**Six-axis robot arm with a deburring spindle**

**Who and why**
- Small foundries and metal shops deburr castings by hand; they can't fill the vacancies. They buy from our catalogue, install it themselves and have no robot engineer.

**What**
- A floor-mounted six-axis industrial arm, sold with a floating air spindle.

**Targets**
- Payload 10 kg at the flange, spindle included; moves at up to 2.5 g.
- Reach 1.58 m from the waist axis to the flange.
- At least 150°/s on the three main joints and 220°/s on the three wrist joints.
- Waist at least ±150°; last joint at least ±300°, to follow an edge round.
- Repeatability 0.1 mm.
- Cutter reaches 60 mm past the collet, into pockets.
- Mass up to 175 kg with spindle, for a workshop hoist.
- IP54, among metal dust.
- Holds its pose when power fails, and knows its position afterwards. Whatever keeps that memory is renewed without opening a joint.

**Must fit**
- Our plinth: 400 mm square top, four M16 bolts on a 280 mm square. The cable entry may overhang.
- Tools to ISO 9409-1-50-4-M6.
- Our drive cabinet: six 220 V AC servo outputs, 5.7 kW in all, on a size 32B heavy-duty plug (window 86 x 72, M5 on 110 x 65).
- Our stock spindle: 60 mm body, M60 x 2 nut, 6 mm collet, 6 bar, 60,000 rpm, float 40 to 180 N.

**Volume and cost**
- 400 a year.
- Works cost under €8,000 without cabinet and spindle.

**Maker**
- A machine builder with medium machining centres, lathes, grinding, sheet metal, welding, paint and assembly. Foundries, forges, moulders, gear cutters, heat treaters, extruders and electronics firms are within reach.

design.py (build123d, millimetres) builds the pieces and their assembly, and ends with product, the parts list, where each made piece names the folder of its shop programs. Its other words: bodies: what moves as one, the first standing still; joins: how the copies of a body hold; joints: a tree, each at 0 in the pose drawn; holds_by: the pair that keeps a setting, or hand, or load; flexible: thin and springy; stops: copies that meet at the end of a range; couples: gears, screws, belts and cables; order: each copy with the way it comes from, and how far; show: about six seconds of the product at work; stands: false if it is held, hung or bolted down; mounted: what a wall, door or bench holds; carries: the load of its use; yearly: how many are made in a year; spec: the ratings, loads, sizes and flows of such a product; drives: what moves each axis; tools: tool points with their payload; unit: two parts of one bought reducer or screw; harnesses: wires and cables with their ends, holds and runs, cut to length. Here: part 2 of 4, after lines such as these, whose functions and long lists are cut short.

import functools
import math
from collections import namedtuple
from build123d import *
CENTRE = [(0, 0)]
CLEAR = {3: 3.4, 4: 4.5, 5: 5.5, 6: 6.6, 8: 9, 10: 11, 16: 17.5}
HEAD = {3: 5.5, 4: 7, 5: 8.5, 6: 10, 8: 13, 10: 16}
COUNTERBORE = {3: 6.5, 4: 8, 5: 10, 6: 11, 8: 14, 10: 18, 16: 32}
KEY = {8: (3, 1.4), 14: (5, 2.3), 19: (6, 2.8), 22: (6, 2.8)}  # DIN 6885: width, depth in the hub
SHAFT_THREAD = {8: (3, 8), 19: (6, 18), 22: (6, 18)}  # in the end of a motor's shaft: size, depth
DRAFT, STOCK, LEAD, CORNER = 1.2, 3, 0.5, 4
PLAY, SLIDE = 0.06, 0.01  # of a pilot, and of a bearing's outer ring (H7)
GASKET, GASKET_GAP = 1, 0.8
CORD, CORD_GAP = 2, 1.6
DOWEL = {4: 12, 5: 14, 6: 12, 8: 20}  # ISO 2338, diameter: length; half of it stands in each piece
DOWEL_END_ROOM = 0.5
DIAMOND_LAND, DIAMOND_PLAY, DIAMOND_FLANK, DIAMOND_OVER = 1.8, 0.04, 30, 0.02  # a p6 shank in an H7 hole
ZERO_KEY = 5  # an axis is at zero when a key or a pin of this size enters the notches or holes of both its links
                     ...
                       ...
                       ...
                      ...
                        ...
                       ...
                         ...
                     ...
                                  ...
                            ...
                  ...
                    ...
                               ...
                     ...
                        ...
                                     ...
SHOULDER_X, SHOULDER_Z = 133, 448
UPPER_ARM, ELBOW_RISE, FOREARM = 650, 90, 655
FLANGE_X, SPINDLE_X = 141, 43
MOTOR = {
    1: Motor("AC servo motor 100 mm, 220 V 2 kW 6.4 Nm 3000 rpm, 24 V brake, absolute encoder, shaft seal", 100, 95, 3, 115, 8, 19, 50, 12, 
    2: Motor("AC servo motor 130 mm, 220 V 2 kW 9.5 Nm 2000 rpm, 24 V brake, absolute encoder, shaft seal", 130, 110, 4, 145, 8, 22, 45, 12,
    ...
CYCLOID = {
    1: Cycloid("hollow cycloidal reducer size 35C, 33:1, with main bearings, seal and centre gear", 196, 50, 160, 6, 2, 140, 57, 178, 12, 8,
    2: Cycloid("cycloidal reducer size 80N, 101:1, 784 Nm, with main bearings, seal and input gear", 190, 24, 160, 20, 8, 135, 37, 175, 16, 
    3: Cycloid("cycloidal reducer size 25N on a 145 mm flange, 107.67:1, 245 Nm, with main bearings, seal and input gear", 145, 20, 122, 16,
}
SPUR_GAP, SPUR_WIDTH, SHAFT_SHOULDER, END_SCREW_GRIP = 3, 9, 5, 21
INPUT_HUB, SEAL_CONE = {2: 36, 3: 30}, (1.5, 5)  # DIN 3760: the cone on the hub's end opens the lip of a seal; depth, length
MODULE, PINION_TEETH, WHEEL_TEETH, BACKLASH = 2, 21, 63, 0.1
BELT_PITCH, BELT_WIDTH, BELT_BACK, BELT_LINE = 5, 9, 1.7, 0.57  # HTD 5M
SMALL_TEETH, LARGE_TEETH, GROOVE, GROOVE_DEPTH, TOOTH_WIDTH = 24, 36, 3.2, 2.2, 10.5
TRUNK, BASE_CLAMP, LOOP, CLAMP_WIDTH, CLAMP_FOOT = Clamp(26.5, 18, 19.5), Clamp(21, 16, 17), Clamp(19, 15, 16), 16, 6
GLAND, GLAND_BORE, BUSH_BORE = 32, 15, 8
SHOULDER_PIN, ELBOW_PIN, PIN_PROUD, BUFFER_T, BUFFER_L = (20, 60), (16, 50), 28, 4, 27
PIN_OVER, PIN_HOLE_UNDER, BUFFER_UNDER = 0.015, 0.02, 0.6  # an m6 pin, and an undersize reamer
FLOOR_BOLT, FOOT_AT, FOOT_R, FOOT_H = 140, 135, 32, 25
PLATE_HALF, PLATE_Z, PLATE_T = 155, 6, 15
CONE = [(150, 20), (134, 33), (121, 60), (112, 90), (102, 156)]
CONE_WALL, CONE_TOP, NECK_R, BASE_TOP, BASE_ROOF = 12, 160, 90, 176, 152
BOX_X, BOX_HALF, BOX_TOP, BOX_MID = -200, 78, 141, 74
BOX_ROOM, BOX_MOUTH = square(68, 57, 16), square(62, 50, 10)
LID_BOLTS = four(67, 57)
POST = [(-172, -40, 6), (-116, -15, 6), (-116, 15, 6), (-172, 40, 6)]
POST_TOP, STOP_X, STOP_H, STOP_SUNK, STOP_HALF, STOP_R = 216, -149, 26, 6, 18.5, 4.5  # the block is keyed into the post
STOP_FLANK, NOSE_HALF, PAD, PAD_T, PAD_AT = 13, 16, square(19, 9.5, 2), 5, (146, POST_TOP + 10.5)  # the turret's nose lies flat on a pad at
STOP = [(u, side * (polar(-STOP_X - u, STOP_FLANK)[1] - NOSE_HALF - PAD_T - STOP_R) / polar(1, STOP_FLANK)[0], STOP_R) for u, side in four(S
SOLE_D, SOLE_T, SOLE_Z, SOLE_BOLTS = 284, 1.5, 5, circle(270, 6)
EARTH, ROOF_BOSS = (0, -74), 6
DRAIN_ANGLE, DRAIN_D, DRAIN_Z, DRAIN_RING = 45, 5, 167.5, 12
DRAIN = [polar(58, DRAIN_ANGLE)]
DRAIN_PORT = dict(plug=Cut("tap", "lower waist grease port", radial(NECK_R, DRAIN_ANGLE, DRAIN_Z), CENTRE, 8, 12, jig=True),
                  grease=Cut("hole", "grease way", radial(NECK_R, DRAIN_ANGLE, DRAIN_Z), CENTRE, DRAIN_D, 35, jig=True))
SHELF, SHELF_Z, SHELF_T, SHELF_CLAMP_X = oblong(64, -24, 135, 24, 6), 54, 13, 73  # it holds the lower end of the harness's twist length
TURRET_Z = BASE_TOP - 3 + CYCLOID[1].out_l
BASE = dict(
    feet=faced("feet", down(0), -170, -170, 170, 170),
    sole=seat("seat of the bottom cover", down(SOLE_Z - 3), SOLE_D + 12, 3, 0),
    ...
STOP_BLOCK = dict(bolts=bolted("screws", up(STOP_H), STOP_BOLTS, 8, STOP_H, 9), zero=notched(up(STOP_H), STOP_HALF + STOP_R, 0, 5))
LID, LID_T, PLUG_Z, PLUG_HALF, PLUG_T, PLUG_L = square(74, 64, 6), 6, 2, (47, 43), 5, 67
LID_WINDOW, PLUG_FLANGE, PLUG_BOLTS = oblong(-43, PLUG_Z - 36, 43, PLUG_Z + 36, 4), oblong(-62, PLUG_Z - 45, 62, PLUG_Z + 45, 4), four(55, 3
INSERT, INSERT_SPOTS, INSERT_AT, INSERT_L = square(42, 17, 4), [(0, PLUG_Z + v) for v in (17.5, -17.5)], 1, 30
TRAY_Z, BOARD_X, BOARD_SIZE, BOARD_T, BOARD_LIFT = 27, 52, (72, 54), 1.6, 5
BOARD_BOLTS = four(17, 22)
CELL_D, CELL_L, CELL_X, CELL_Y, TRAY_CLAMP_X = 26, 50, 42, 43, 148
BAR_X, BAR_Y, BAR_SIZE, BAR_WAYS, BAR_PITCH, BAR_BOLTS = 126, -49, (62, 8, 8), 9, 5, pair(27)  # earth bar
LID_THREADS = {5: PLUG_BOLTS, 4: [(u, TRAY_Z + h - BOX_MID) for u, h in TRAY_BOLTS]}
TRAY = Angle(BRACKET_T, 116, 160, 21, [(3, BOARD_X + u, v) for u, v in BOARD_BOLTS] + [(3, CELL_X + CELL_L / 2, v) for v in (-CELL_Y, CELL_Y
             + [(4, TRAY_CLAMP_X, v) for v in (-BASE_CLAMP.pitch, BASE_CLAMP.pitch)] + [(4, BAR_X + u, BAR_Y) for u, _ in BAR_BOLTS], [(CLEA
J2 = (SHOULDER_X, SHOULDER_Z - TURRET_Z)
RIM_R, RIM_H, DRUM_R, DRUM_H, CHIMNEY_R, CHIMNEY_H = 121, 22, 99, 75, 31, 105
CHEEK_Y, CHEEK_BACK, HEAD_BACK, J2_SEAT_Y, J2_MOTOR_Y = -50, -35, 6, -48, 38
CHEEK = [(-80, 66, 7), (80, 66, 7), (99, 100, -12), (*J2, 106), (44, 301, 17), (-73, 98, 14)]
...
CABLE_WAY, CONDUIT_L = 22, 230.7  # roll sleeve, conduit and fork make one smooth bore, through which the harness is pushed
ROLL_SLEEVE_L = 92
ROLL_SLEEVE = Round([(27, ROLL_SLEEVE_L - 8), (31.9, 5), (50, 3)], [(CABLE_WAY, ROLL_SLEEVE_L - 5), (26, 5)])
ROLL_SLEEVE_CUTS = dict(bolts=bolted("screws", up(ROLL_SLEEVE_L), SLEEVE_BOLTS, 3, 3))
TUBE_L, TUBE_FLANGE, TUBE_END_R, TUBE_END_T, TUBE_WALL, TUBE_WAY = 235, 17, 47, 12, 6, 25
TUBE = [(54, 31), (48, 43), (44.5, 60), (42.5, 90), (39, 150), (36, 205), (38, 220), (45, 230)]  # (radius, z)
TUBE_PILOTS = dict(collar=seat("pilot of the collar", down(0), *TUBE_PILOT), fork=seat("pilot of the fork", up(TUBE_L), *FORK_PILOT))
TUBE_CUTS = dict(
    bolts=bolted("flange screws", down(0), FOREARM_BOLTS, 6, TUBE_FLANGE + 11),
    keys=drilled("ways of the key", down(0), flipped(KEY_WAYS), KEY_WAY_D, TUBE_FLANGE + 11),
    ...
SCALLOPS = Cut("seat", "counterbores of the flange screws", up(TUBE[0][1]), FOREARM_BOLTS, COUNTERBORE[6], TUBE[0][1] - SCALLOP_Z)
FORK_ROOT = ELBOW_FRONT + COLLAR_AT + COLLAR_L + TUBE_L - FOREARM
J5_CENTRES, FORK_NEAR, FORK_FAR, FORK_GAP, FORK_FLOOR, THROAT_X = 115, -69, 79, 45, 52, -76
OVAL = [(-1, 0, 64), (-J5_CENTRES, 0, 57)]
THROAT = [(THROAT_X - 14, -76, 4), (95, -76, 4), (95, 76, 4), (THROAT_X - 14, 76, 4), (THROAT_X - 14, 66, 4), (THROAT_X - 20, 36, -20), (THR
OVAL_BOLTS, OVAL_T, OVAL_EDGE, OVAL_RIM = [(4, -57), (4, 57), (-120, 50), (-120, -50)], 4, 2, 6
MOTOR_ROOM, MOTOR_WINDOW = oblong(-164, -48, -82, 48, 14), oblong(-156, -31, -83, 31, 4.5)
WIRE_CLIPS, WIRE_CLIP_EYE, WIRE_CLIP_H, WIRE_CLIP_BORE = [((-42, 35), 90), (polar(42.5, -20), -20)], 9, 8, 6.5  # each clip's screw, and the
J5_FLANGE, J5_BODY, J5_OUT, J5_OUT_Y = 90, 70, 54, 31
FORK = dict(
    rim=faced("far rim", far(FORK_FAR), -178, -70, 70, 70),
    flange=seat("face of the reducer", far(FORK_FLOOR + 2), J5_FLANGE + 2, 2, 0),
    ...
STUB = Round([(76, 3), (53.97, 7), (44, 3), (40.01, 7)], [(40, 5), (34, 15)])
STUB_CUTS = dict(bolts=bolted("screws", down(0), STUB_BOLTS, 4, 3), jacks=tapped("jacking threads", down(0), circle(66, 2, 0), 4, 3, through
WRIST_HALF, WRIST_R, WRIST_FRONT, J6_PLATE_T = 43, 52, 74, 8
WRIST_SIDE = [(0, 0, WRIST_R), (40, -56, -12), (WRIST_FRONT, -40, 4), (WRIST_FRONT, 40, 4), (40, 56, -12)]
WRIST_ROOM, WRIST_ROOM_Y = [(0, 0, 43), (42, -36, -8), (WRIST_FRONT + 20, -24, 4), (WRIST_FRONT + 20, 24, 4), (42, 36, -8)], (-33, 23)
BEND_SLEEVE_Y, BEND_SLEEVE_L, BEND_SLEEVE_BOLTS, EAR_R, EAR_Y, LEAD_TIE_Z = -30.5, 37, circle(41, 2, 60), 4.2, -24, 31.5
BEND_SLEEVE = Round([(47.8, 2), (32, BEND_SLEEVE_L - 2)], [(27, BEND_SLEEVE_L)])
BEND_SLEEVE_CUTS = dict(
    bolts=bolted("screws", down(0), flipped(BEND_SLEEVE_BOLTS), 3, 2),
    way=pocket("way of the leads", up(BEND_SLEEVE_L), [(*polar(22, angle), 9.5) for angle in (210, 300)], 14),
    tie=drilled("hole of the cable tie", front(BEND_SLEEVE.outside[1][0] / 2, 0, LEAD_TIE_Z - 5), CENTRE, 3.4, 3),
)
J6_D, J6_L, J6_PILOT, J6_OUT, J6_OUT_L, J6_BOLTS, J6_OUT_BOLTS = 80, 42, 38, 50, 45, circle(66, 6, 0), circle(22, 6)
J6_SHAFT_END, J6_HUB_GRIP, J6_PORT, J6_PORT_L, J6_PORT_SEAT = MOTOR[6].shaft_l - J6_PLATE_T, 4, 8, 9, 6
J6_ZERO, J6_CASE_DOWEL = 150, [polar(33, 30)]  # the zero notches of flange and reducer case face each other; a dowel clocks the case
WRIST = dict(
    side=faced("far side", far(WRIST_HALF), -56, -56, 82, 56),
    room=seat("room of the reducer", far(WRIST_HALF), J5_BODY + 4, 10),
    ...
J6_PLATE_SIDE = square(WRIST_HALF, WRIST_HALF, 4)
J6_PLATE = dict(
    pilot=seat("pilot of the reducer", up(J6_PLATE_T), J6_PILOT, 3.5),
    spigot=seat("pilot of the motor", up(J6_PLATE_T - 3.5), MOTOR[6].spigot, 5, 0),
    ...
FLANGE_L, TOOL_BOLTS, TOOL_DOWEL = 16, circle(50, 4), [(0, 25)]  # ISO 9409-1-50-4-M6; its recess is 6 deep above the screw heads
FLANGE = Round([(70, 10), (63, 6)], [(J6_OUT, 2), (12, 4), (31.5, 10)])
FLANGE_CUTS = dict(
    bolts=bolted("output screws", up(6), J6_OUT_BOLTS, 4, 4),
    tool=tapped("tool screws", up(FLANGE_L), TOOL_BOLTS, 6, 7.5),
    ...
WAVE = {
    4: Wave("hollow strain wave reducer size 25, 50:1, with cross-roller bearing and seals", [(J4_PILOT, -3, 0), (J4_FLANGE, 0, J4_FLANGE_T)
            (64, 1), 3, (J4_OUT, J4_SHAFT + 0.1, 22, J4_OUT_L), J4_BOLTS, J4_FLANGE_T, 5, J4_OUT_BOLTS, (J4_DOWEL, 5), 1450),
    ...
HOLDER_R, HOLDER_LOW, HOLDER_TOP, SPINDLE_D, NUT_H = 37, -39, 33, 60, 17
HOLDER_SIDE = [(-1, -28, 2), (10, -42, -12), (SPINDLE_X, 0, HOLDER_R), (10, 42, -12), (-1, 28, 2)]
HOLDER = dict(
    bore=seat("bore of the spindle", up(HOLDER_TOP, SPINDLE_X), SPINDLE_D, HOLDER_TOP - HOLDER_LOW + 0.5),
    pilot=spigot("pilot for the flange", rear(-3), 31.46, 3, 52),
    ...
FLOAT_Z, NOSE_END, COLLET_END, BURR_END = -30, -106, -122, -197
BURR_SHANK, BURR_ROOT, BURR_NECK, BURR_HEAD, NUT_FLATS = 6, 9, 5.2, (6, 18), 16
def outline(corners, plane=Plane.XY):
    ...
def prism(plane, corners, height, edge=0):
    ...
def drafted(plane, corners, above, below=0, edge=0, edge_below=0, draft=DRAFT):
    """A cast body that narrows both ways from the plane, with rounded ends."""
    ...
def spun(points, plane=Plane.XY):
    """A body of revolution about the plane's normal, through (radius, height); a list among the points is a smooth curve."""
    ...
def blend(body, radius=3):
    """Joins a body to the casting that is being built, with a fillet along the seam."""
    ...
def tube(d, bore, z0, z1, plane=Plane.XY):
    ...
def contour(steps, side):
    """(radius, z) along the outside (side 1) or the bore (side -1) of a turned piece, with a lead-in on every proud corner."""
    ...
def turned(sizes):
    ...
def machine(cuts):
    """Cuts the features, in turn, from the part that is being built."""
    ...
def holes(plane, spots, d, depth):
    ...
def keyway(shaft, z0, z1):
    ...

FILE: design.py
def gear_outline(teeth, plane):
    """Involute teeth of 20 degrees, the first on +x."""
    pitch_r = MODULE * teeth / 2
    base_r, root_r, tip_r = pitch_r * math.cos(math.radians(20)), pitch_r - 1.25 * MODULE, pitch_r + MODULE

    def half(r):
        roll = [math.acos(min(base_r / q, 1)) for q in (pitch_r, r)]
        return math.degrees((math.pi * MODULE / 2 - BACKLASH) / (2 * pitch_r) + math.tan(roll[0]) - roll[0] - math.tan(roll[1]) + roll[1])

    radii = [root_r + (tip_r - root_r) * k / 6 for k in range(7)]
    with BuildSketch() as sketch:
        with BuildLine():
            for at in (360 * k / teeth for k in range(teeth)):
                rising, falling = ([polar(r, at + side * half(r)) for r in radii] for side in (-1, 1))
                Spline(*rising)
                ThreePointArc(rising[-1], polar(tip_r, at), falling[-1])
                Spline(*falling[::-1])
                ThreePointArc(falling[0], polar(root_r, at + 180 / teeth), polar(root_r, at + 360 / teeth - half(root_r)))
        make_face()
    return plane * sketch.face()


# ---------------------------------------------------------------- castings: skin, cored room, machined piece
@functools.cache
def base_skin():
    side = [(FOOT_AT, -FOOT_AT, FOOT_R - 3), (PLATE_HALF + 30, -95, -30), (PLATE_HALF + 30, 95, -30)]
    plate = [(u * c - v * s, u * s + v * c, r) for c, s in ((1, 0), (0, 1), (-1, 0), (0, -1)) for u, v, r in side]
    foot = spun([(0, -STOCK), (FOOT_R - 0.5, -STOCK), (FOOT_R, PLATE_Z), (FOOT_R - 0.5, FOOT_H - 2), (FOOT_R - 2.5, FOOT_H), (0, FOOT_H)])
    with BuildPart() as part:
        add(drafted(up(PLATE_Z), plate, PLATE_T, edge=2))
        blend(spun([(0, SOLE_Z - STOCK), (SOLE_D / 2 + 2, SOLE_Z - STOCK), (SOLE_D / 2 + 3, PLATE_Z + 1), CONE, (CONE[-1][0] - 3, CONE_TOP), (NECK_R + 2, CONE_TOP),
                  (NECK_R, CONE_TOP + 2), (NECK_R - 0.5, BASE_TOP + STOCK), (0, BASE_TOP + STOCK)]))
        with Locations(*four(FOOT_AT, FOOT_AT)):
            add(foot)
        blend(drafted(up(PLATE_Z), oblong(BOX_X - 5.5, -BOX_HALF, -40, BOX_HALF, 8), BOX_TOP - PLATE_Z, edge=3))
        blend(drafted(up(BOX_TOP - 6), POST, POST_TOP + STOCK - BOX_TOP + 6))
        add(drafted(up(BOX_TOP - 6), oblong(-125, -17, -85, 17, 5), 21, edge=3))  # web between post and cone
    return part.part


@functools.cache
def base_room():
    with BuildPart() as part:
        wall = [(r - CONE_WALL, z - 4) for r, z in CONE[1:-1]] + [(CONE[-1][0] - CONE_WALL + 1, BASE_ROOF - 8)]
        add(spun([(0, 0), (128, 0), (128, 18), wall, (wall[-1][0] - 4, BASE_ROOF), (0, BASE_ROOF)]))
        add(prism(front(BOX_X + 10, 0, BOX_MID), BOX_ROOM, 150))
        add(prism(front(BOX_X - 10, 0, BOX_MID), BOX_MOUTH, 30))
        add(drafted(up(BOX_TOP - 14), [(-161, -24, 5), (-128, -9, 5), (-128, 9, 5), (-161, 24, 5)], 52, edge=3))
        with Locations(EARTH):
            add(spun([(0, -1), (10, -1), (9, ROOF_BOSS), (0, ROOF_BOSS)], down(BASE_ROOF)), mode=Mode.SUBTRACT)
        add(drafted(up(SHELF_Z), SHELF, SHELF_T, edge=3), mode=Mode.SUBTRACT)
    return part.part


def make_base():
    with BuildPart() as part:
        add(base_skin())
        add(base_room(), mode=Mode.SUBTRACT)
        machine(BASE | DRAIN_PORT)
    return part.part


@functools.cache
def turret_skin():
    with BuildPart() as part:
        add(drafted(near(0), CHEEK, -CHEEK_Y, HEAD_BACK, 3, 3))
        add(prism(near(HEAD_BACK + 10), RELIEF, HEAD_BACK + 10 - CHEEK_BACK, 5), mode=Mode.SUBTRACT)
        add(drafted(near(CHEEK_Y - 1), WINDOW, 0, 70), mode=Mode.SUBTRACT)
        blend(drafted(far(CHEEK_BACK - 2, 0, TRUNK_Z), oblong(-27, -10, 34, 10, 4), -TRUNK.height - CHEEK_BACK + 2), 2)  # pad of the harness clamp
        blend(drafted(near(0), NOSE, NOSE_HALF, NOSE_HALF, 2, 2))
        add(drafted(near(-NOSE_HALF), NOSE_PANEL, 0, 7, draft=8).cut(tube(220, 0, -30, 30, near(0, *J2))), mode=Mode.SUBTRACT)
        add(spun([(0, 0), (RIM_R, 0), (RIM_R, RIM_H - 2.5), (RIM_R - 2, RIM_H - 0.5), (DRUM_R + 2, RIM_H + 0.5), (DRUM_R, RIM_H + 3), (DRUM_R, DRUM_H - 4),
                  (DRUM_R - 3, DRUM_H - 1), (CHIMNEY_R + 2, DRUM_H + 2), (CHIMNEY_R, DRUM_H + 4), (CHIMNEY_R, CHIMNEY_H - 2), (CHIMNEY_R - 2, CHIMNEY_H), (0, CHIMNEY_H + 1)]))
        add(drafted(near(0), PEDESTAL, 0, J1_MOTOR_Y + 54, edge_below=2))
        blend(drafted(far(0, *J2), square(67, 67, 10), J2_MOTOR_Y + STOCK), 2.5)
        for rib in REAR_STOP:
            add(drafted(near(CHEEK_Y + 4), rib, CHEEK_Y + 4 - STOP_TOP))
        add(drafted(near(0), FRONT_STOP, -STOP_TOP, HEAD_BACK - 3))
        add(drafted(near(CHEEK_Y), CHEEK_PANEL, 0, 16, draft=3), mode=Mode.SUBTRACT)
        for hole in RIM_HOLES.values():
            add(spun([(0, -3.5), (9.5, -3.5), (7, 0), (0, 0)], hole.plane))
    return part.part


@functools.cache
def turret_rooms():
    """The grease rooms of the waist and of the shoulder."""
    with BuildPart() as waist:
        add(spun([(0, -10), (GEAR_ROOM_D / 2, -10), (GEAR_ROOM_D / 2, GEAR_ROOM_H - 2), (GEAR_ROOM_D / 2 - 2, GEAR_ROOM_H), (24, GEAR_ROOM_H), (24, CHIMNEY_H + 4), (0, CHIMNEY_H + 4)]))
        add(spun([(0, 16), (14, 16), (15, 25), (27, 26), (27, J1_MOTOR_Z + 10), (0, J1_MOTOR_Z + 10)], up(0, 0, J1_MOTOR_Y)))
    shoulder = spun([(0, CHEEK_Y - 2), (GEAR_ROOM_D / 2, CHEEK_Y - 2), (GEAR_ROOM_D / 2, -10), (GEAR_ROOM_D / 2 - 3, -7), (53, -7), (50, -4), (50, J2_MOTOR_Y + 5), (0, J2_MOTOR_Y + 5)], far(0, *J2))
    return waist.part, shoulder


def make_turret():
    with BuildPart() as part:
        add(turret_skin())
        add(turret_rooms(), mode=Mode.SUBTRACT)
        machine(TURRET | RIM_HOLES)
    return part.part


def arm_outline(y, low, top, flank, inset=0):
    low, top = low - inset, top - inset
    lean = 180 - math.degrees(math.asin((low - top) / UPPER_ARM))
    heel, (nape_x, nape_z) = polar(low, lean), polar(top, lean)
    with BuildSketch(near(y)) as sketch:
        with BuildLine():
            ThreePointArc(heel, (0, -low), (low, 0))
            Spline((low, 0), *[(x - inset, z) for x, z in flank], (top, UPPER_ARM), tangents=[(0, 1), (0, 1)])
            ThreePointArc((top, UPPER_ARM), (0, UPPER_ARM + top), (nape_x, UPPER_ARM + nape_z))
            Line((nape_x, UPPER_ARM + nape_z), heel)
        make_face()
    return sketch.sketch.face()


@functools.cache
def arm_skin():
    with BuildPart() as part:
        loft([arm_outline(ARM_IN + STOCK, *ARM_WIDEST, 1.5), arm_outline(ARM_PARTING, *ARM_WIDEST), arm_outline(ARM_OUT, *ARM_FACE)], ruled=True)
        fillet(part.faces().sort_by(Axis.Y)[0].edges(), 7)
        add(spun([(0, -12), (77.5, -12), (76, STOCK), (0, STOCK)], near(LOW_HUB_Y)))
        add(drafted(near(ARM_PARTING, 0, UPPER_ARM), ARM_LUG, ARM_PARTING - ARM_LUG_Y, ARM_IN + STOCK - ARM_PARTING - 0.5, 2))
        for x, z in BOW_TIES:
            add(drafted(near(ARM_OUT + 1, x, z), BOW_TIE, 3, draft=10))
    return part.part


@functools.cache
def arm_room():
    with BuildPart() as part:
        loft([outline(corners, near(y)) for corners, y in zip(ARM_ROOM, (ARM_IN - ARM_WALL, ARM_OUT + ARM_WALL))], ruled=True)
        fillet(part.faces().sort_by(Axis.Y)[0].edges() + part.faces().sort_by(Axis.Y)[-1].edges(), 4)
        for cut in (ARM["pin"], ARM["pins"]):  # pillars under the stop pins
            with Locations(cut.plane), Locations(cut.spots[0]):
                add(tube(40, 0, ARM_OUT - ARM_IN, 0), mode=Mode.SUBTRACT)
        for z in ARM_WINDOWS:
            add(prism(far(ARM_IN - 15, 0, z), ARM_WINDOW, 20))
    return part.part


def make_upper_arm():
    with BuildPart() as part:
        add(arm_skin())
        add(arm_room(), mode=Mode.SUBTRACT)
        machine(ARM)
    return part.part


@functools.cache
def elbow_skin():
    with BuildPart() as part:
        add(drafted(near(0), ELBOW_SIDE, ELBOW_HALF, ELBOW_HALF, 9, 9))
        add(drafted(near(0), oblong(-80, -120, 240, ELBOW_TOP, 30), ELBOW_HALF, ELBOW_HALF, ELBOW_CROWN, ELBOW_CROWN), mode=Mode.INTERSECT)
        with BuildSketch():
            Polygon((-40, -60), (-STOCK + 1, -60), (-STOCK - 0.5, 0), (-STOCK + 1, 60), (-40, 60), align=None)
        extrude(amount=ELBOW_TOP + 5, mode=Mode.SUBTRACT)
        add(spun([(0, BARREL_Y), (BARREL_R - 3, BARREL_Y), (BARREL_R - 1.2, BARREL_Y + 2), (BARREL_R, 0), (BARREL_R - 1.6, J3_MOTOR_Y - 3), (BARREL_R - 5, J3_MOTOR_Y + STOCK), (0, J3_MOTOR_Y + STOCK)], far(0)))
        add(spun([(0, -2), (37.5, -2), (36, 6.5), (0, 6.5)], near(-ELBOW_HALF, *RING_AT)))
        for x in ELBOW_BARS:
            blend(drafted(near(0, x), oblong(-10, ELBOW_TOP - 12, 10, BAR_TOP + STOCK, 4), 40, 40, 2, 2))
        add(drafted(near(-ELBOW_HALF + 8), ELBOW_LUGS[0], 8 - ELBOW_HALF - ELBOW_LUG_Y))  # hard stops of the elbow
        add(drafted(near(0), ELBOW_LUGS[1], -ELBOW_LUG_Y, 8))
        add(drafted(near(-ELBOW_HALF + 1), ELBOW_RIB, 2.5, draft=20))
    return part.part


@functools.cache
def elbow_rooms():
    """The dry room of motor and cables, and the grease room of the reducer."""
    half, top = ELBOW_HALF - ELBOW_WALL, ELBOW_TOP - ELBOW_WALL
    with BuildPart() as dry:
        add(prism(near(half), [(16, 40, 8), (60, -8, 8), (126, 23, 8), (126, top - 8, 8), (16, top - 8, 8)], 2 * half, 5))
        add(prism(front(0), oblong(-half, -60, half, top - 0.5, ELBOW_CROWN - ELBOW_WALL), ELBOW_FRONT), mode=Mode.INTERSECT)
        add(spun([(0, BULKHEAD[1]), (BARREL_R - 9, BULKHEAD[1]), (BARREL_R - 9, J3_MOTOR_Y - 17), (BARREL_R - 13, J3_MOTOR_Y - 13), (0, J3_MOTOR_Y - 13)], far(0)))
        add(tube(2 * BARREL_R - 12, 0, BARREL_Y, BULKHEAD[1], far(0)), mode=Mode.SUBTRACT)
        add(tube(MOTOR[3].spigot - 2 * STOCK, 0, 0, J3_MOTOR_Y + 5, far(0)))
        add(prism(front(-8, 0, BACK_Z), grown(BACK, -ELBOW_WALL - 1), 30))
        add(prism(front(120), grown(MOUTH, -STOCK), 36))
        for u, v in BACK_BOLTS:
            add(prism(front(-10, u, BACK_Z + v), square(8, 9, 7.5), 27), mode=Mode.SUBTRACT)
        for u, v in CASE_BOLTS:
            add(prism(front(124, u + math.copysign(5, u), ELBOW_RISE + v + math.copysign(10, v)), square(11, 17, 6), 12), mode=Mode.SUBTRACT)
        add(tube(TIE_BAR_D, 0, -ELBOW_HALF, ELBOW_HALF, far(0, *TIE_BAR)), mode=Mode.SUBTRACT)
    wet = spun([(0, BARREL_Y - 2), (58, BARREL_Y - 2), (58, BULKHEAD[0] - 2), (56, BULKHEAD[0]), (14, BULKHEAD[0]), (14, BULKHEAD[1] + 2), (0, BULKHEAD[1] + 2)], far(0))
    return dry.part, wet


def make_elbow_housing():
    with BuildPart() as part:
        add(elbow_skin())
        add(elbow_rooms(), mode=Mode.SUBTRACT)
        machine(ELBOW)
    return part.part


def rear_cover_skin():
    return drafted(up(-2), BACK, BACK_DEPTH + 2, edge=6)


def rear_cover_room():
    with BuildPart() as part:
        add(drafted(up(-3), grown(BACK, -BACK_WALL - 1), BACK_DEPTH + 3 - BACK_WALL, edge=3, draft=3))
        for u, v in BACK_BOLTS:
            add(prism(up(-5, u, v), square(8.5, 9, 6), 25), mode=Mode.SUBTRACT)
    return part.part


def make_rear_cover():
    with BuildPart() as part:
        add(rear_cover_skin())
        add(rear_cover_room(), mode=Mode.SUBTRACT)
        machine(BACK_COVER)
    return part.part


def forearm_skin(stock=0):
    slope = (TUBE[0][1] - TUBE_FLANGE) / (COLLAR_R - TUBE[0][0])
    return spun([(0, 0), (COLLAR_R + stock, 0), (COLLAR_R + stock, TUBE_FLANGE - stock * slope), TUBE, (TUBE_END_R, TUBE_L - 3), (TUBE_END_R, TUBE_L), (0, TUBE_L)])


def forearm_room():
    floor = TUBE_L - TUBE_END_T - 5
    wall = [(41, 30)] + [(r - TUBE_WALL, z) for r, z in TUBE[2:-2]]
    return spun([(0, -8), (42, -8), wall, (26, floor), (8, floor), (8, TUBE_L + 8), (0, TUBE_L + 8)])


def make_forearm():
    with BuildPart() as part:
        add(forearm_skin())
        add(forearm_room(), mode=Mode.SUBTRACT)
        machine(TUBE_PILOTS)
        machine(dict(TUBE_CUTS, scallops=SCALLOPS))
    return part.part


@functools.cache
def fork_skin():
    with BuildPart() as part:
        add(drafted(near(0), grown(OVAL, 2), STOCK - FORK_NEAR, FORK_FAR + STOCK))
        blend(spun([(0, -6.5), (TUBE_END_R, -4.5), (TUBE_END_R, 50), (0, 50)], front(FORK_ROOT)))
        blend(spun([(0, 50), (18, 50), (16, 61), (14, 62.5), (0, 63)], up(0, -112)), 4)
    return part.part


@functools.cache
def fork_rooms():
    """The trays under both covers with the motor room between them, and the gap between the cheeks."""
    tray = grown(OVAL, -OVAL_RIM)
    with BuildPart() as room:
        add(prism(near(FORK_FLOOR - 9), MOTOR_ROOM, 2 * FORK_FLOOR, 4))
        add(prism(near(FORK_FAR + 10), grown(tray, -1), 200), mode=Mode.INTERSECT)
        add(prism(near(FORK_FAR), grown(MOTOR_WINDOW, -2.5), 50))
        add(prism(far(FORK_FLOOR + 2), tray, FORK_FAR - FORK_FLOOR + 3))
        add(prism(near(-FORK_FLOOR - 2), tray, -FORK_NEAR - FORK_FLOOR + 3))
        add([tube(J5_BODY - 2 * STOCK, 0, 0, 12, far(FORK_GAP)), tube(54 - 2 * STOCK, 0, 0, 12, near(-FORK_GAP))])
        add(spun([(0, 12), (30, 12), (37, 19), (37, 50), (0, 50)], front(FORK_ROOT)))
        for x, z in OVAL_BOLTS:
            for side in (far(FORK_FLOOR - 2, x, z * 1.06), near(-FORK_FLOOR + 2, x, z * 1.06)):
                add(tube(17, 0, 0, 40, side), mode=Mode.SUBTRACT)
    return room.part, prism(near(FORK_GAP), THROAT, 2 * FORK_GAP, 3.5)


def make_fork():
    with BuildPart() as part:
        add(fork_skin())
        add(fork_rooms(), mode=Mode.SUBTRACT)
        machine(FORK)
    return part.part


def wrist_skin():
    return drafted(near(0), WRIST_SIDE, WRIST_HALF + 2, WRIST_HALF + 2)


def wrist_room():
    with BuildPart() as part:
        add(prism(near(WRIST_ROOM_Y[1]), WRIST_ROOM, WRIST_ROOM_Y[1] - WRIST_ROOM_Y[0], 3))
        add(tube(43, 0, 0, WRIST_HALF + 4, near(0)))
        for u, v in BEND_SLEEVE_BOLTS:
            add(prism(near(EAR_Y), [(u, v, EAR_R), (1.4 * u, 1.4 * v, EAR_R + 2)], 10), mode=Mode.SUBTRACT)
    return part.part


def make_wrist_body():
    with BuildPart() as part:
        add(wrist_skin())
        add(wrist_room(), mode=Mode.SUBTRACT)
        machine(WRIST)
    return part.part


# ---------------------------------------------------------------- milled and turned pieces
def make_stop_block():
    with BuildPart() as part:
        extrude(outline(STOP), STOP_H)
        machine(STOP_BLOCK)
    return part.part


def make_belt_case():
    with BuildPart() as part:
        extrude(outline(BELT_CASE), CASE_T)
        machine(CASE)
    return part.part


def make_wrist_plate():
    with BuildPart() as part:
        extrude(outline(J6_PLATE_SIDE), J6_PLATE_T)
        machine(J6_PLATE)
    return part.part


def make_spindle_bracket():
    with BuildPart() as part:
        extrude(outline(HOLDER_SIDE, up(HOLDER_LOW)), HOLDER_TOP - HOLDER_LOW)
        machine(HOLDER)
    return part.part


def make_wrist_cover():
    with BuildPart() as part:
        extrude(outline(OVAL), OVAL_T)
        fillet(part.faces().sort_by(Axis.Z)[-1].edges(), OVAL_EDGE)
        with Locations(up(OVAL_T)), Locations(*OVAL_BOLTS):
            CounterSinkHole(CLEAR[4] / 2, 4.5, counter_sink_angle=90)
    return part.part


def make_waist_pinion():
    with BuildPart() as part:
        extrude(gear_outline(PINION_TEETH, Plane.XY), PINION.inside[0][1])
        add(turned(PINION), mode=Mode.INTERSECT)
        add(keyway(MOTOR[1].shaft, 0, PINION.inside[0][1]), mode=Mode.SUBTRACT)
    return part.part


def pulley_grooves(d, teeth, floor):
    with BuildSketch(up(floor)) as sketch:
        with PolarLocations(d / 2 - GROOVE_DEPTH + GROOVE, teeth):
            SlotOverall(2 * GROOVE, GROOVE)
    return sketch.sketch


def make_small_pulley():
    with BuildPart() as part:
        add(turned(SMALL_PULLEY))
        extrude(pulley_grooves(SMALL_D, SMALL_TEETH, SMALL_L - TOOTH_WIDTH), TOOTH_WIDTH, mode=Mode.SUBTRACT)
        add(keyway(MOTOR[4].shaft, 0, SMALL_L), mode=Mode.SUBTRACT)
        machine(SMALL_PULLEY_CUTS)
    return part.part


def make_large_pulley():
    with BuildPart() as part:
        add(turned(LARGE_PULLEY))
        extrude(pulley_grooves(LARGE_D, LARGE_TEETH, 0), LARGE_L, mode=Mode.SUBTRACT)
        machine(LARGE_PULLEY_CUTS)
    return part.part


def turned_and_drilled(sizes, cuts):
    with BuildPart() as part:
        add(turned(sizes))
        machine(cuts)
    return part.part


def make_waist_sleeve(): return turned_and_drilled(WAIST_SLEEVE, WAIST_SLEEVE_CUTS)
def make_roll_sleeve(): return turned_and_drilled(ROLL_SLEEVE, ROLL_SLEEVE_CUTS)
def make_collar(): return turned_and_drilled(COLLAR, COLLAR_CUTS)
def make_stub(): return turned_and_drilled(STUB, STUB_CUTS)
def make_tool_flange(): return turned_and_drilled(FLANGE, FLANGE_CUTS)
def make_elbow_ring(): return turned_and_drilled(RING, {})
def make_bend_sleeve(): return turned_and_drilled(BEND_SLEEVE, BEND_SLEEVE_CUTS)


def make_conduit():
    with BuildPart() as part:
        with BuildSketch():
            Circle(TUBE_WAY / 2)
            Circle(CABLE_WAY / 2, mode=Mode.SUBTRACT)
        extrude(amount=CONDUIT_L)
    return part.part

# ---------------------------------------------------------------- sheet pieces
def make_box_lid():
    with BuildPart() as part:
        extrude(outline(LID), LID_T)
        extrude(outline(LID_WINDOW), LID_T, mode=Mode.SUBTRACT)
        holes(up(LID_T), LID_BOLTS, CLEAR[5], LID_T)
        for m, spots in LID_THREADS.items():
            holes(up(LID_T), spots, m, LID_T)
    return part.part


def gasket(outside, inside, spots, m):
    with BuildPart() as part:
        with BuildSketch():
            add(outline(outside))
            add(outline(inside), mode=Mode.SUBTRACT)
            with Locations(*spots):
                Circle(CLEAR[m] / 2 + 3.2)
                Circle(CLEAR[m] / 2, mode=Mode.SUBTRACT)
        extrude(amount=GASKET)
    return part.part


def make_lid_gasket(): return gasket(LID, BOX_MOUTH, LID_BOLTS, 5)
def make_rear_gasket(): return gasket(BACK, grown(BACK, -7), BACK_BOLTS, 4)
def make_wrist_gasket(): return gasket(OVAL, grown(OVAL, -OVAL_RIM), OVAL_BOLTS, 4)


def make_stop_pad():
    with BuildPart() as part:
        extrude(outline(PAD), PAD_T)
    return part.part


def make_bottom_cover():
    with BuildPart() as part:
        with BuildSketch():
            Circle(SOLE_D / 2)
        extrude(amount=SOLE_T)
        holes(up(SOLE_T), SOLE_BOLTS, CLEAR[4], SOLE_T)
    return part.part


def make_pulley_flange():
    with BuildPart() as part:
        with BuildSketch():
            Circle(GUIDE_D / 2)
            Circle(MOTOR[4].shaft / 2 + 0.25, mode=Mode.SUBTRACT)
        extrude(amount=GUIDE_T)
        with Locations(up(GUIDE_T)), Locations(*GUIDE_BOLTS):
            CounterSinkHole(CLEAR[3] / 2, CLEAR[3], counter_sink_angle=90)
    return part.part


def make_motor_plate():
    with BuildPart() as part:
        with BuildSketch():
            add(outline(PLATE))
            Circle(MOTOR[4].spigot / 2 + 0.15, mode=Mode.SUBTRACT)
            with Locations(*PLATE_BOLTS):
                SlotCenterToCenter(PLATE_SLIDE, CLEAR[4], rotation=90, mode=Mode.SUBTRACT)
        extrude(amount=PLATE_T4)
        holes(up(PLATE_T4), circle(MOTOR[4].circle, 4), MOTOR[4].bolt, PLATE_T4)
    return part.part


def bent_angle(a):
    """The foot lies on z = 0 and runs along +x from the heel; the leg stands on x = 0. Holes are (diameter, from the heel, across); whole diameters are threads."""
    with BuildPart() as part:
        with BuildSketch(Plane.XZ) as section:
            Polygon((0, 0), (a.foot, 0), (a.foot, a.t), (a.t, a.t), (a.t, a.leg), (0, a.leg), align=None)
            fillet(section.vertices().sort_by_distance((a.t, a.t, 0))[0], a.t)
            fillet(section.vertices().sort_by_distance((0, 0, 0))[0], 2 * a.t)
        extrude(amount=a.width / 2, both=True)
        fillet(part.edges().filter_by(Axis.Z).group_by(Axis.X)[-1] + part.edges().filter_by(Axis.X).group_by(Axis.Z)[-1], CORNER)
        for d, along, across in a.foot_holes:
            holes(up(a.t), [(along, across)], d, a.t)
        for d, along, across in a.leg_holes:
            holes(front(a.t), [(across, along)], d, a.t)
    return part.part


def make_battery_tray(): return bent_angle(TRAY)
def make_loop_bracket(): return bent_angle(LOOP_BRACKET)
def make_arm_bracket(): return bent_angle(ARM_BRACKET)


def make_encoder_board():
    with BuildPart() as part:
        with BuildSketch():
            Rectangle(*BOARD_SIZE)
        extrude(amount=BOARD_T)
        holes(up(BOARD_T), BOARD_BOLTS, 3.2, BOARD_T)
    return part.part


# ---------------------------------------------------------------- bought: servo motors, shaft along +z, lead boxes on +x
def motor_section(m, z):
    with BuildSketch(up(z)) as sketch:
        Rectangle(m.square, m.square)
        with Locations(*four(m.square / 2, m.square / 2)):
            notch = m.square - m.circle / math.sqrt(2) + HEAD[m.bolt] + 3
            RectangleRounded(notch, notch, HEAD[m.bolt] / 2, mode=Mode.SUBTRACT)
    return sketch.sketch


def lead_box(m, which):
    """Middle, height and width of the power or the encoder lead's box."""
    if which == "power":
        return Vector(m.square / 2 + m.box[0] / 2, 0, -m.box_at), *m.box
    height = min(m.box[0], 14) + 2
    return Vector(m.cap / 2 + height / 2, 0, -m.stator - m.brake - m.cap_l / 2), height, round(0.7 * m.cap_l)


def shaft_key(d, z0, z1):
    return Solid.make_box(d / 2 + KEY[d][1] - 0.2, KEY[d][0], z1 - z0, Plane((0, -KEY[d][0] / 2, z0)))


def make_motor_stator(m):
    middle, height, width = lead_box(m, "power")
    with BuildPart() as part:
        extrude(outline(square(m.square / 2, m.square / 2, m.square / 14)), -m.flange, dir=(0, 0, 1))
        extrude(motor_section(m, -m.stator), m.stator - m.flange)
        add(tube(m.spigot - PLAY, 0, 0, m.spigot_h))
        chamfer(part.faces().sort_by(Axis.Z)[-1].edges(), 0.3)
        with Locations(middle):
            Box(height, width, width)
        holes(up(m.spigot_h), CENTRE, m.shaft + 3.1, m.stator)
        holes(up(-2 * m.flange), CENTRE, m.square / 2 + 1, m.stator)
        holes(up(0), circle(m.circle, 4), CLEAR[m.bolt], m.flange)
    return part.part


def make_motor_brake(m):
    with BuildPart() as part:
        extrude(motor_section(m, -m.stator - m.brake), m.brake)
        holes(up(-m.stator), CENTRE, 0.6 * m.square + 1, 8)
        holes(up(-m.stator), CENTRE, m.shaft + 0.1, m.brake)
    return part.part


def make_motor_encoder(m):
    middle, height, width = lead_box(m, "encoder")
    with BuildPart() as part:
        add(tube(m.cap, 0, -m.stator - m.brake - m.cap_l, -m.stator - m.brake))
        fillet(part.faces().sort_by(Axis.Z)[0].edges(), 3)
        with Locations(middle - Vector(3, 0, 0)):
            Box(height + 6, width, width)
        holes(up(-m.stator - m.brake), CENTRE, m.cap - 6, m.cap_l - 6)
    return part.part


def make_motor_rotor(m):
    tail = -m.stator - m.brake
    with BuildPart() as part:
        add(tube(m.shaft, 0, tail - 8, m.shaft_l))
        add(tube(m.shaft + 3, 0, -m.stator, SHAFT_SHOULDER))
        add(tube(m.square / 2, 0, -m.stator + 4, -2 * m.flange - 0.1))  # magnets
        add(tube(0.6 * m.square, 0, -m.stator - 7.9, -m.stator - 3))  # brake disc
        add(tube(m.cap - 12, 0, tail - 8, tail - 6))  # code disc
        add(shaft_key(m.shaft, SHAFT_SHOULDER + 2, m.shaft_l - 2))
        if m.shaft in SHAFT_THREAD:
            holes(up(m.shaft_l), CENTRE, *SHAFT_THREAD[m.shaft])
    return part.part


# ---------------------------------------------------------------- bought: reducers, output toward +z
def main_bearings(c):
    return [1 - c.pilot_l, c.flange - 14]


def make_cycloid_case(c):
    with BuildPart() as part:
        add(tube(c.pilot - PLAY, c.out + 1, -c.pilot_l, c.flange + c.nose))
        add(tube(c.d, c.out + 1, 0, c.flange))
        chamfer(part.edges().filter_by(GeomType.CIRCLE).group_by(SortBy.RADIUS)[-1], 1)
        for z in main_bearings(c):
            holes(up(z + 10), CENTRE, c.out + 6, 10)
        holes(up(c.flange + c.nose), CENTRE, c.out + 10, 5)
        holes(up(c.flange), circle(c.circle, c.bolts), CLEAR[c.bolt], c.flange)
        if c.sink:
            holes(up(c.flange), circle(c.circle, c.bolts), COUNTERBORE[c.bolt], c.sink)
    return part.part


def make_cycloid_carrier(c):
    cranks, spur = circle(c.sun + c.planet + 0.4, c.cranks, 270), -c.pilot_l - SPUR_GAP
    with BuildPart() as part:
        add(tube(c.out - PLAY, c.bore, -c.pilot_l, c.out_l))
        with Locations(*cranks):
            add(tube(c.planet, 0, spur - SPUR_WIDTH, spur))
            add(tube(16, 0, spur - SPUR_WIDTH - 2, -c.pilot_l))
        for z in main_bearings(c):
            add(tube(c.out + 6, c.out - 8.1, z - 0.05, z + 10.05), mode=Mode.SUBTRACT)
        add(tube(c.ring + 2.7, c.ring - 2.7, c.out_l - CORD_GAP, c.out_l), mode=Mode.SUBTRACT)
        holes(up(c.out_l), cranks, 22, 8)
        holes(up(c.out_l), c.out_spots, c.out_bolt, 2 * c.out_bolt)
        holes(up(c.out_l), c.dowel, 8, DOWEL[8] / 2)
        if c.sink:  # the hollow unit centres and holds the cable sleeve
            add(tube(c.bore + 1, WAIST_SLEEVE.outside[1][0] + 0.1, c.out_l - 10, c.out_l - CORD_GAP))
            holes(up(c.out_l), WAIST_SLEEVE_CUTS["bolts"].spots, 4, 10)
            holes(up(c.out_l), flipped(DRAIN), DRAIN_D, c.out_l + c.pilot_l)
            holes(radial(c.out / 2, -DRAIN_ANGLE, c.out_l - 12), CENTRE, DRAIN_D, (c.out - c.bore) / 2 + 1)
            holes(up(c.out_l), flipped(DRAIN), DRAIN_RING, CORD_GAP)
        else:  # grease passage
            holes(up(c.out_l), [(0, cranks[0][1] - 9.5)], 2.5, c.out_l + c.pilot_l)
    return part.part


def make_main_bearing(c): return tube(c.out + 6, c.out - 8, 0, 10)
def make_output_seal(c): return make_lip_seal(c.out - PLAY, c.out + 10, 5, 0.6)


def make_input_gear(axis, motor_z):
    c, m = CYCLOID[axis], MOTOR[axis]
    teeth, tip = -c.pilot_l - SPUR_GAP - SPUR_WIDTH - 2, motor_z + m.shaft_l
    r, end = INPUT_HUB[axis] / 2, motor_z + SHAFT_SHOULDER
    with BuildPart() as part:
        add(spun([(CLEAR[6] / 2, end), (r - SEAL_CONE[0], end), (r, end + SEAL_CONE[1]), (r, teeth), (CLEAR[6] / 2, teeth)]))
        add(tube(c.sun, CLEAR[6], teeth, -c.pilot_l))
        holes(up(tip + 1), CENTRE, m.shaft, m.shaft_l)
        add(keyway(m.shaft, motor_z, tip), mode=Mode.SUBTRACT)
        holes(up(0), CENTRE, COUNTERBORE[6], -tip - END_SCREW_GRIP)
    return part.part


def make_centre_gear():
    c = CYCLOID[1]
    with BuildPart() as part:
        extrude(gear_outline(WHEEL_TEETH, up(WHEEL_Z)), WHEEL_W)
        for d, z0, z1 in ((c.bore - 0.1, -4, 8), (c.sun, c.pilot_l + 0.2, 20), (60, 20, GEAR_ROOM_H), (55, GEAR_ROOM_H, GEAR_ROOM_H + 9)):
            add(tube(d, 0, z0, z1))
        holes(up(70), CENTRE, 49, 80)
    return part.part


def make_circular_spline(w):
    with BuildPart() as part:
        for d, z0, z1 in w.case:
            add(tube(d - PLAY, 0, z0, z1))
        for d, z0, z1 in (*w.bores, (*w.cup, w.out[2]), (w.out[0] + 0.1, *w.out[2:]), (w.out[0] + 6.1, w.out[2] + 1.95, w.out[2] + 7.05)):
            holes(up(z1), CENTRE, d, z1 - z0)
        holes(up(50), w.bolts, CLEAR[4], 60)
        if w.sink > 0:
            holes(up(50), w.bolts, COUNTERBORE[4], 50 - w.sink)
        if w is WAVE[6]:
            holes(down(0), flipped(J6_CASE_DOWEL), 4, DOWEL[4] / 2 + 0.5)
            machine(dict(zero=notched(up(J6_L), FLANGE.outside[0][0] / 2, J6_ZERO, ZERO_KEY)))
    return part.part


def make_flexspline(w):
    d, bore, z0, z1 = w.out
    with BuildPart() as part:
        add(tube(d - PLAY, bore, z0 + 0.5, z1))
        add(tube(d + 6, d - 2, z0 + 2, z0 + 7))  # cross rollers
        add(tube(w.cup[0] - 0.2, w.cup[0] - 1.8, w.cam, z0 + 0.5))
        holes(up(z1), w.out_spots, w.out_bolt, 10.5)
        holes(up(z1), *w.dowel, DOWEL[w.dowel[1]] / 2)
        if w is WAVE[6]:
            holes(up(z1), CENTRE, J6_PORT, J6_PORT_L)
            holes(up(z1), CENTRE, J6_PORT_SEAT, z1 - z0)
    return part.part


def make_wave_generator(axis):
    w = WAVE[axis]
    with BuildPart() as part:
        add(tube(w.cup[0] - 2, 0, w.cam, w.cam + 8))
        if axis == 4:
            end = LARGE_PULLEY_AT + LARGE_PULLEY.inside[0][1] - CASE_T
            add(tube(J4_SHAFT, 0, end, J4_OUT_L - 1))
            holes(up(J4_OUT_L), CENTRE, J4_BORE, 70)
            holes(down(end), J4_SHAFT_BOLTS, 3, 8)
        elif axis == 5:
            add([tube(17, 0, -SHAFT_SHOULDER, w.cam), tube(MOTOR[5].shaft, 0, -MOTOR[5].shaft_l, w.cam), shaft_key(MOTOR[5].shaft, 2 - MOTOR[5].shaft_l, -SHAFT_SHOULDER - 2)])
        else:
            add(tube(18, CLEAR[3], SHAFT_SHOULDER - J6_PLATE_T, J6_SHAFT_END + J6_HUB_GRIP))
            holes(up(J6_SHAFT_END + 0.5), CENTRE, MOTOR[6].shaft, MOTOR[6].shaft_l)
            add(keyway(MOTOR[6].shaft, -J6_PLATE_T, J6_SHAFT_END), mode=Mode.SUBTRACT)
    return part.part


# ---------------------------------------------------------------- bought: standard parts
@functools.cache
def make_screw(standard, m, length):
    shank = [(0, -length), (m / 2 - 0.4, -length), (m / 2, -length + 0.4)]
    head, top, key = {
        "ISO4762": ([(m / 2, 0), (HEAD[m] / 2, 0), (HEAD[m] / 2, 0.9 * m), (HEAD[m] / 2 - 0.1 * m, m)], m, 0.8 * m),
        "ISO7380": ([(m / 2, 0), (0.95 * m, 0), [(0.95 * m, 0.1 * m), (0.72 * m, 0.38 * m), (0.42 * m, 0.55 * m)]], 0.55 * m, 0.62 * m),
        "ISO10642": ([(m / 2, -0.62 * m), (1.12 * m, 0)], 0, 0.62 * m),
        "ISO4026": ([(m / 2, 0)], 0, m / 2),
    }[standard]
    with BuildPart() as part:
        add(spun(shank + head + [(0, top)]))
        with BuildSketch(up(top)):
            RegularPolygon(key / 2, 6, major_radius=False)
        extrude(amount=-0.45 * m, mode=Mode.SUBTRACT)
    return part.part


def make_dowel(d):
    return spun([(0, 0), *contour([(d, DOWEL[d])], 1), (0, DOWEL[d])])


def make_diamond_pin(d):
    """The shank is pressed in; the lands of the head look along y."""
    shank, land = DOWEL[d] / 2, DIAMOND_LAND / 2
    tip = math.sqrt(((d - DIAMOND_PLAY) / 2) ** 2 - land ** 2) + land / math.tan(math.radians(DIAMOND_FLANK))
    waist = tip * math.tan(math.radians(DIAMOND_FLANK))
    with BuildPart() as part:
        add(spun([(0, 0), *contour([(d + DIAMOND_OVER, shank), (d - DIAMOND_PLAY, shank - DOWEL_END_ROOM)], 1), (0, DOWEL[d] - DOWEL_END_ROOM)]))
        with BuildSketch(up(shank)):
            Circle(d)
            Polygon((waist, 0), (0, tip), (-waist, 0), (0, -tip), align=None, mode=Mode.SUBTRACT)
        extrude(amount=shank, mode=Mode.SUBTRACT)
    return part.part


def make_o_ring(outside):
    with BuildPart() as part:
        Torus((outside - CORD) / 2, CORD / 2)
    return part.part


def make_lip_seal(shaft, outside, width, lip=0.3):
    r, rim = shaft / 2, outside / 2
    return spun([(r + 1, 0), (rim, 0), (rim, width), (rim - 1.5, width), (rim - 1.5, 1.5), (r + 2.2, 1.5), (r + 1.5, width - 1), (r - lip, width - 1.5)])


def make_grommet(hole, bore, width):
    """A membrane on top, between a rim that presses on the hole and a collar round the cable."""
    r, rim = bore / 2, hole / 2 + 0.35
    return spun([(r, 0), (r + 2, 0), (r + 2, width - 2), (rim - 2, width - 2), (rim - 2, 0), (rim, 0), (rim, width), (r, width)])


def make_bearing_ring(bore, outside, width, which):
    # The balls are drawn as one with the outer ring, and run in the groove of the inner one
    split = bore + 0.32 * (outside - bore)
    r, rim = (split / 2, bore / 2) if which == "inner" else (split / 2 + 0.05, outside / 2)
    return spun([(rim, 0), (r, 0), (r, width / 4), (r - 1, width / 2), (r, 3 * width / 4), (r, width), (rim, width)])


def make_belt(first, second, centres):
    # Only the back of the belt is drawn, without its teeth
    wheels = [(0, 0, first / 2), (centres, 0, second / 2)]
    with BuildPart() as part:
        extrude(outline(grown(wheels, BELT_BACK)), BELT_WIDTH)
        extrude(outline(wheels), BELT_WIDTH, mode=Mode.SUBTRACT)
    return part.part


def make_cable_clamp(c):
    with BuildPart() as part:
        extrude(outline(square(c.pitch + 4.5, CLAMP_WIDTH / 2, 2)), CLAMP_FOOT)
        with BuildSketch(Plane.XZ):
            with Locations((0, c.height)):
                Circle(c.bore / 2 + 2.7)
                Rectangle(c.bore + 1, c.height, align=(Align.CENTER, Align.MAX))
        extrude(amount=CLAMP_WIDTH / 2, both=True)
        holes(near(-CLAMP_WIDTH / 2, 0, c.height), CENTRE, c.bore, CLAMP_WIDTH)
        holes(up(CLAMP_FOOT), pair(c.pitch), CLEAR[4], CLAMP_FOOT)
    return part.part


def make_earth_bar():
    length, width, height = BAR_SIZE
    ways = [(BAR_PITCH * (k - BAR_WAYS // 2), 0) for k in range(BAR_WAYS)]
    with BuildPart() as part:
        Box(length, width, height, align=(Align.CENTER, Align.CENTER, Align.MIN))
        with Locations(*ways):
            add(tube(4.2, 0, height, height + 3))
        holes(near(-width / 2, 0, height / 2), ways, 3.5, width)
        holes(up(height), BAR_BOLTS, CLEAR[4], height)
    return part.part


def make_wire_clip():
    with BuildPart() as part:
        extrude(outline(oblong(-WIRE_CLIP_EYE - 4, -4, 2, 4, 1)), 2)
        extrude(outline(square(2, 4, 1)), WIRE_CLIP_H)
        add(tube(WIRE_CLIP_BORE + 3, 0, -4, 4, near(0, 0, WIRE_CLIP_H)))
        holes(near(-4, 0, WIRE_CLIP_H), CENTRE, WIRE_CLIP_BORE, 8)
        holes(up(2), [(-WIRE_CLIP_EYE, 0)], CLEAR[3], 2)
    return part.part


def make_cable_gland():
    # Its insert, like the waist grommet, seals each cable in a hole of its own; both are drawn with one bore for the bundle
    r = GLAND / 2
    with BuildPart() as part:
        add(spun([(0, -7), (r, -7), (r, 7), (r + 1.5, 7), (r + 1.5, 15), (r - 2.5, 20), (0, 20)]))
        with BuildSketch():
            RegularPolygon(r + 2, 6, major_radius=False)
        extrude(amount=5)
        holes(up(20), CENTRE, GLAND_BORE, 27)
        holes(up(6), CENTRE, GLAND - 6, 13)
    return part.part


def make_stop_pin(d, length):
    with BuildPart() as part:
        add(spun([(0, 0), *contour([(d + PIN_OVER, length)], 1), (0, length)], up(PIN_PROUD - length)))
        holes(up(PIN_PROUD), CENTRE, d / 2, 0.8 * d)  # thread for the puller
    return part.part


def make_buffer(d): return tube(d + 2 * BUFFER_T, d - BUFFER_UNDER, 0, BUFFER_L)


def make_lifting_eye():
    with BuildPart() as part:
        add(spun([(0, -17), (5, -17), (5, 0), (12.5, 0), (12.5, 3), (8, 9), (0, 9)]))
        with Locations(near(0, 0, 26)):
            Torus(17, 4.5, rotation=(0, 0, -90))
    return part.part


def make_connector_base():
    with BuildPart() as part:
        extrude(outline(PLUG_FLANGE), PLUG_T)
        extrude([outline(INSERT, up(0, *spot)) for spot in INSERT_SPOTS], PLUG_T, mode=Mode.SUBTRACT)
        holes(up(PLUG_T), PLUG_BOLTS, CLEAR[5], PLUG_T)
    return part.part


def make_connector_hood():
    side = square(*PLUG_HALF, 4)
    with BuildPart() as part:
        extrude(outline(side, up(PLUG_T, 0, PLUG_Z)), PLUG_L - PLUG_T)
        fillet(part.faces().sort_by(Axis.Z)[-1].edges(), 2)
        extrude(outline(grown(side, -3), up(PLUG_T, 0, PLUG_Z)), PLUG_L - PLUG_T - 3, mode=Mode.SUBTRACT)
        with Locations(*[(u, v, PLUG_L / 2 + 2) for u, v in pair(PLUG_HALF[0], PLUG_Z + 32) + pair(PLUG_HALF[0], PLUG_Z - 37)]):
            Box(2, 1.5, PLUG_L - 12, mode=Mode.SUBTRACT)
    return part.part


def make_connector_insert():
    with BuildPart() as part:
        extrude(outline(INSERT), INSERT_L)
        holes(up(INSERT_L), [(7 * u - 31.5, 6 * v - 9) for u in range(10) for v in range(4)], 3, 12)
    return part.part


def make_cell_clip():
    with BuildPart() as part:
        with BuildSketch(Plane.YZ):
            Rectangle(14, 6, align=(Align.CENTER, Align.MIN))
            with Locations((0, 19)):
                Circle(CELL_D / 2 + 2)
                Circle(CELL_D / 2, mode=Mode.SUBTRACT)
                Rectangle(20, 20, align=(Align.CENTER, Align.MIN), mode=Mode.SUBTRACT)
        extrude(amount=10, both=True)
        holes(up(8), CENTRE, CLEAR[3], 8)
        holes(up(8), CENTRE, COUNTERBORE[3], 5.5)
    return part.part


# ---------------------------------------------------------------- bought: floating air spindle, from the height of J6
def make_spindle_housing():
    low, top, swing = HOLDER_LOW, HOLDER_TOP + NUT_H, math.tan(math.radians(5))
    with BuildPart() as part:
        add(spun([(13.6 + 50 * swing, FLOAT_Z - 50), (23, FLOAT_Z - 50), (31, low - 34), (33, low - 27), (38, low - 26), (38, low - 19), (41, low - 18), (41, low - 11), (39, low - 10),
                  (39, low - 8), (41, low - 7), (41, low - 3), (38, low), ((SPINDLE_D - PLAY) / 2, low), ((SPINDLE_D - PLAY) / 2, top), (28, top + 2), (0, top + 2), (0, top - 8), (22, top - 8),
                  (22, FLOAT_Z + 14), (16, FLOAT_Z + 14), (16, FLOAT_Z - 14)]))
        with Locations((0, 0, FLOAT_Z)):
            Sphere(24.05, mode=Mode.SUBTRACT)
        holes(up(top + 2), pair(12), 6, 12)
        holes(up(top + 2), circle(46, 6), 5, 2)
    return part.part


def make_gimbal_ring():
    with BuildPart() as part:
        with Locations((0, 0, FLOAT_Z)):
            Sphere(24)
            Sphere(20.05, mode=Mode.SUBTRACT)
            Box(50, 50, 18, mode=Mode.INTERSECT)
    return part.part


def make_collet():
    with BuildPart() as part:
        add(tube(7.5, 5.96, COLLET_END + 1.5, COLLET_END + 22))
        with Locations((0, 0, COLLET_END)), PolarLocations(3, 3):
            Box(4, 0.5, 28, mode=Mode.SUBTRACT)
    return part.part


def make_air_motor():
    with BuildPart() as part:
        add(tube(27, 0, NOSE_END, 30))
        with Locations((0, 0, FLOAT_Z)):
            Sphere(20)
        holes(up(20), CENTRE, 12.1, 20 - NOSE_END)
        holes(up(20), CENTRE, 21, 30)
        holes(up(30), CENTRE, 6, 10)
        holes(up(0), circle(20, 4), 4, -NOSE_END)  # exhaust
    return part.part


def make_spindle_rotor():
    with BuildPart() as part:
        add([tube(12, 0, NOSE_END - 2, 0), tube(16, 0, -9.9, 17)])
        add(spun([(0, COLLET_END), (6, COLLET_END), (9, COLLET_END + 5), (9, NOSE_END - 1), (0, NOSE_END - 1)]))
        with Locations((0, 0, COLLET_END)), PolarLocations(NUT_FLATS / 2, 6):
            Box(2, 10, NOSE_END - COLLET_END, align=(Align.MIN, Align.CENTER, Align.MIN), mode=Mode.SUBTRACT)
        holes(down(COLLET_END + 1.5), CENTRE, 7.5, 20.5)
        holes(down(COLLET_END), CENTRE, 6.2, 2)
    return part.part


def make_burr():
    r, head, neck_z = BURR_SHANK / 2, BURR_HEAD[0] / 2, BURR_END + BURR_HEAD[1]
    root = [(BURR_ROOT / 2, COLLET_END - 4), (r + 0.35, COLLET_END - 2), (r, COLLET_END)]
    return spun([(0, BURR_END), [(0.5, BURR_END), (0.77 * head, BURR_END + 8), (head, neck_z)], (BURR_NECK / 2, neck_z + 1), root, (r, COLLET_END + 22), (0, COLLET_END + 22)])


def make_ring_nut():
    with BuildPart() as part:
        add(tube(2 * HOLDER_R, SPINDLE_D, 0, NUT_H))
        chamfer(part.edges().filter_by(GeomType.CIRCLE).group_by(SortBy.RADIUS)[-1], 1)
        with Locations((0, 0, NUT_H / 2)), PolarLocations(HOLDER_R, 4, 55):
            Cylinder(2.5, 8, rotation=(0, 90, 0), mode=Mode.SUBTRACT)
    return part.part


def make_air_fitting():
    return spun([(2, -5), (3, -5), (3, 0), (5.5, 0), (5.5, 6), (4.5, 6), (4.5, 8), (3, 8), (3, 2), (2, 2)])


# ---------------------------------------------------------------- where everything stands
def frame(origin, x, z): return Plane(origin, x, z).location
def spots_at(place, spots, z=0): return [place * Pos(u, v, z) for u, v in spots]
def heads(place, cut, lift=0): return spots_at(place * cut.plane.location, cut.spots, lift - cut.sink)
def dowels(place, cut): return heads(place, cut, -DOWEL[cut.size] / 2)
def diamonds(place, cut): return [at * Rot(0, 0, math.degrees(math.atan2(v, u))) for at, (u, v) in zip(dowels(place, cut), cut.spots)]
def point(place, x=0, y=0, z=0): return [round(v, 3) for v in (place * Pos(x, y, z)).position]
def way(place, x=0, y=0, z=1): return [round(b - a, 3) for a, b in zip(point(place), point(place, x, y, z))]


FLOOR, FLIP = Location(), Rot(180, 0, 0)
TURRET_AT, ARM_AT = Pos(0, 0, TURRET_Z), Pos(SHOULDER_X, 0, SHOULDER_Z)
ELBOW_AT = ARM_AT * Pos(0, 0, UPPER_ARM)
CASE_AT = ELBOW_AT * front(ELBOW_FRONT, 0, ELBOW_RISE).location
ROLL_AT = CASE_AT * Pos(0, 0, COLLAR_AT)
TUBE_AT = ROLL_AT * Pos(0, 0, COLLAR_L)
WRIST_AT = ELBOW_AT * Pos(FOREARM, 0, ELBOW_RISE)
J6_AT = WRIST_AT * front(WRIST_FRONT).location
FLANGE_AT = WRIST_AT * front(FLANGE_X - FLANGE_L).location
TOOL_AT = WRIST_AT * Pos(FLANGE_X, 0, 0)
SPINDLE_AT = TOOL_AT * Pos(SPINDLE_X, 0, 0)
FITTINGS_AT = spots_at(SPINDLE_AT, pair(12), HOLDER_TOP + NUT_H + 2)
LID_AT = rear(BOX_X - GASKET_GAP, 0, BOX_MID).location
TRAY_AT = Pos(BOX_X - GASKET_GAP, 0, TRAY_Z)
BOARD_AT = TRAY_AT * Pos(BOARD_X, 0, TRAY.t + BOARD_LIFT)
CLIPS_AT = [TRAY_AT * Pos(CELL_X + CELL_L / 2, y, TRAY.t) for y in (-CELL_Y, CELL_Y)]
CELLS_AT = [clip * front(-CELL_L / 2, 0, 19).location for clip in CLIPS_AT]
INSERTS_AT = spots_at(LID_AT, INSERT_SPOTS, INSERT_AT)
BAR_AT = TRAY_AT * Pos(BAR_X, BAR_Y, TRAY.t)
STOP_AT = Pos(STOP_X, 0, POST_TOP - STOP_SUNK)
PADS_AT = [Rot(0, 0, 180 - STOP_FLANK) * far(NOSE_HALF, *PAD_AT).location, Rot(0, 0, STOP_FLANK - 180) * near(-NOSE_HALF, *PAD_AT).location]
BACK_AT = ELBOW_AT * rear(-GASKET_GAP, 0, BACK_Z).location
OVALS_AT = [WRIST_AT * side.location for side in (near(FORK_NEAR - GASKET_GAP), far(FORK_FAR + GASKET_GAP))]
STUB_AT = WRIST_AT * far(-FORK_FLOOR - STUB.outside[0][1]).location
BEND_SLEEVE_AT = WRIST_AT * near(BEND_SLEEVE_Y).location
WAIST_SLEEVE_AT = Pos(0, 0, TURRET_Z - CYCLOID[1].out_l - WAIST_SLEEVE.outside[0][1])
ROLL_SLEEVE_AT = TUBE_AT * Pos(0, 0, 6 - ROLL_SLEEVE_L)
UNDER_COVER = Pos(0, 0, -(GASKET + GASKET_GAP) / 2)
REDUCER_AT = {1: TURRET_AT * FLIP, 2: TURRET_AT * near(J2_SEAT_Y, *J2).location, 3: ELBOW_AT * near(J3_SEAT_Y).location,
              4: CASE_AT * Pos(0, 0, CASE_T), 5: WRIST_AT * near(FORK_FLOOR).location, 6: J6_AT * Pos(0, 0, J6_PLATE_T)}
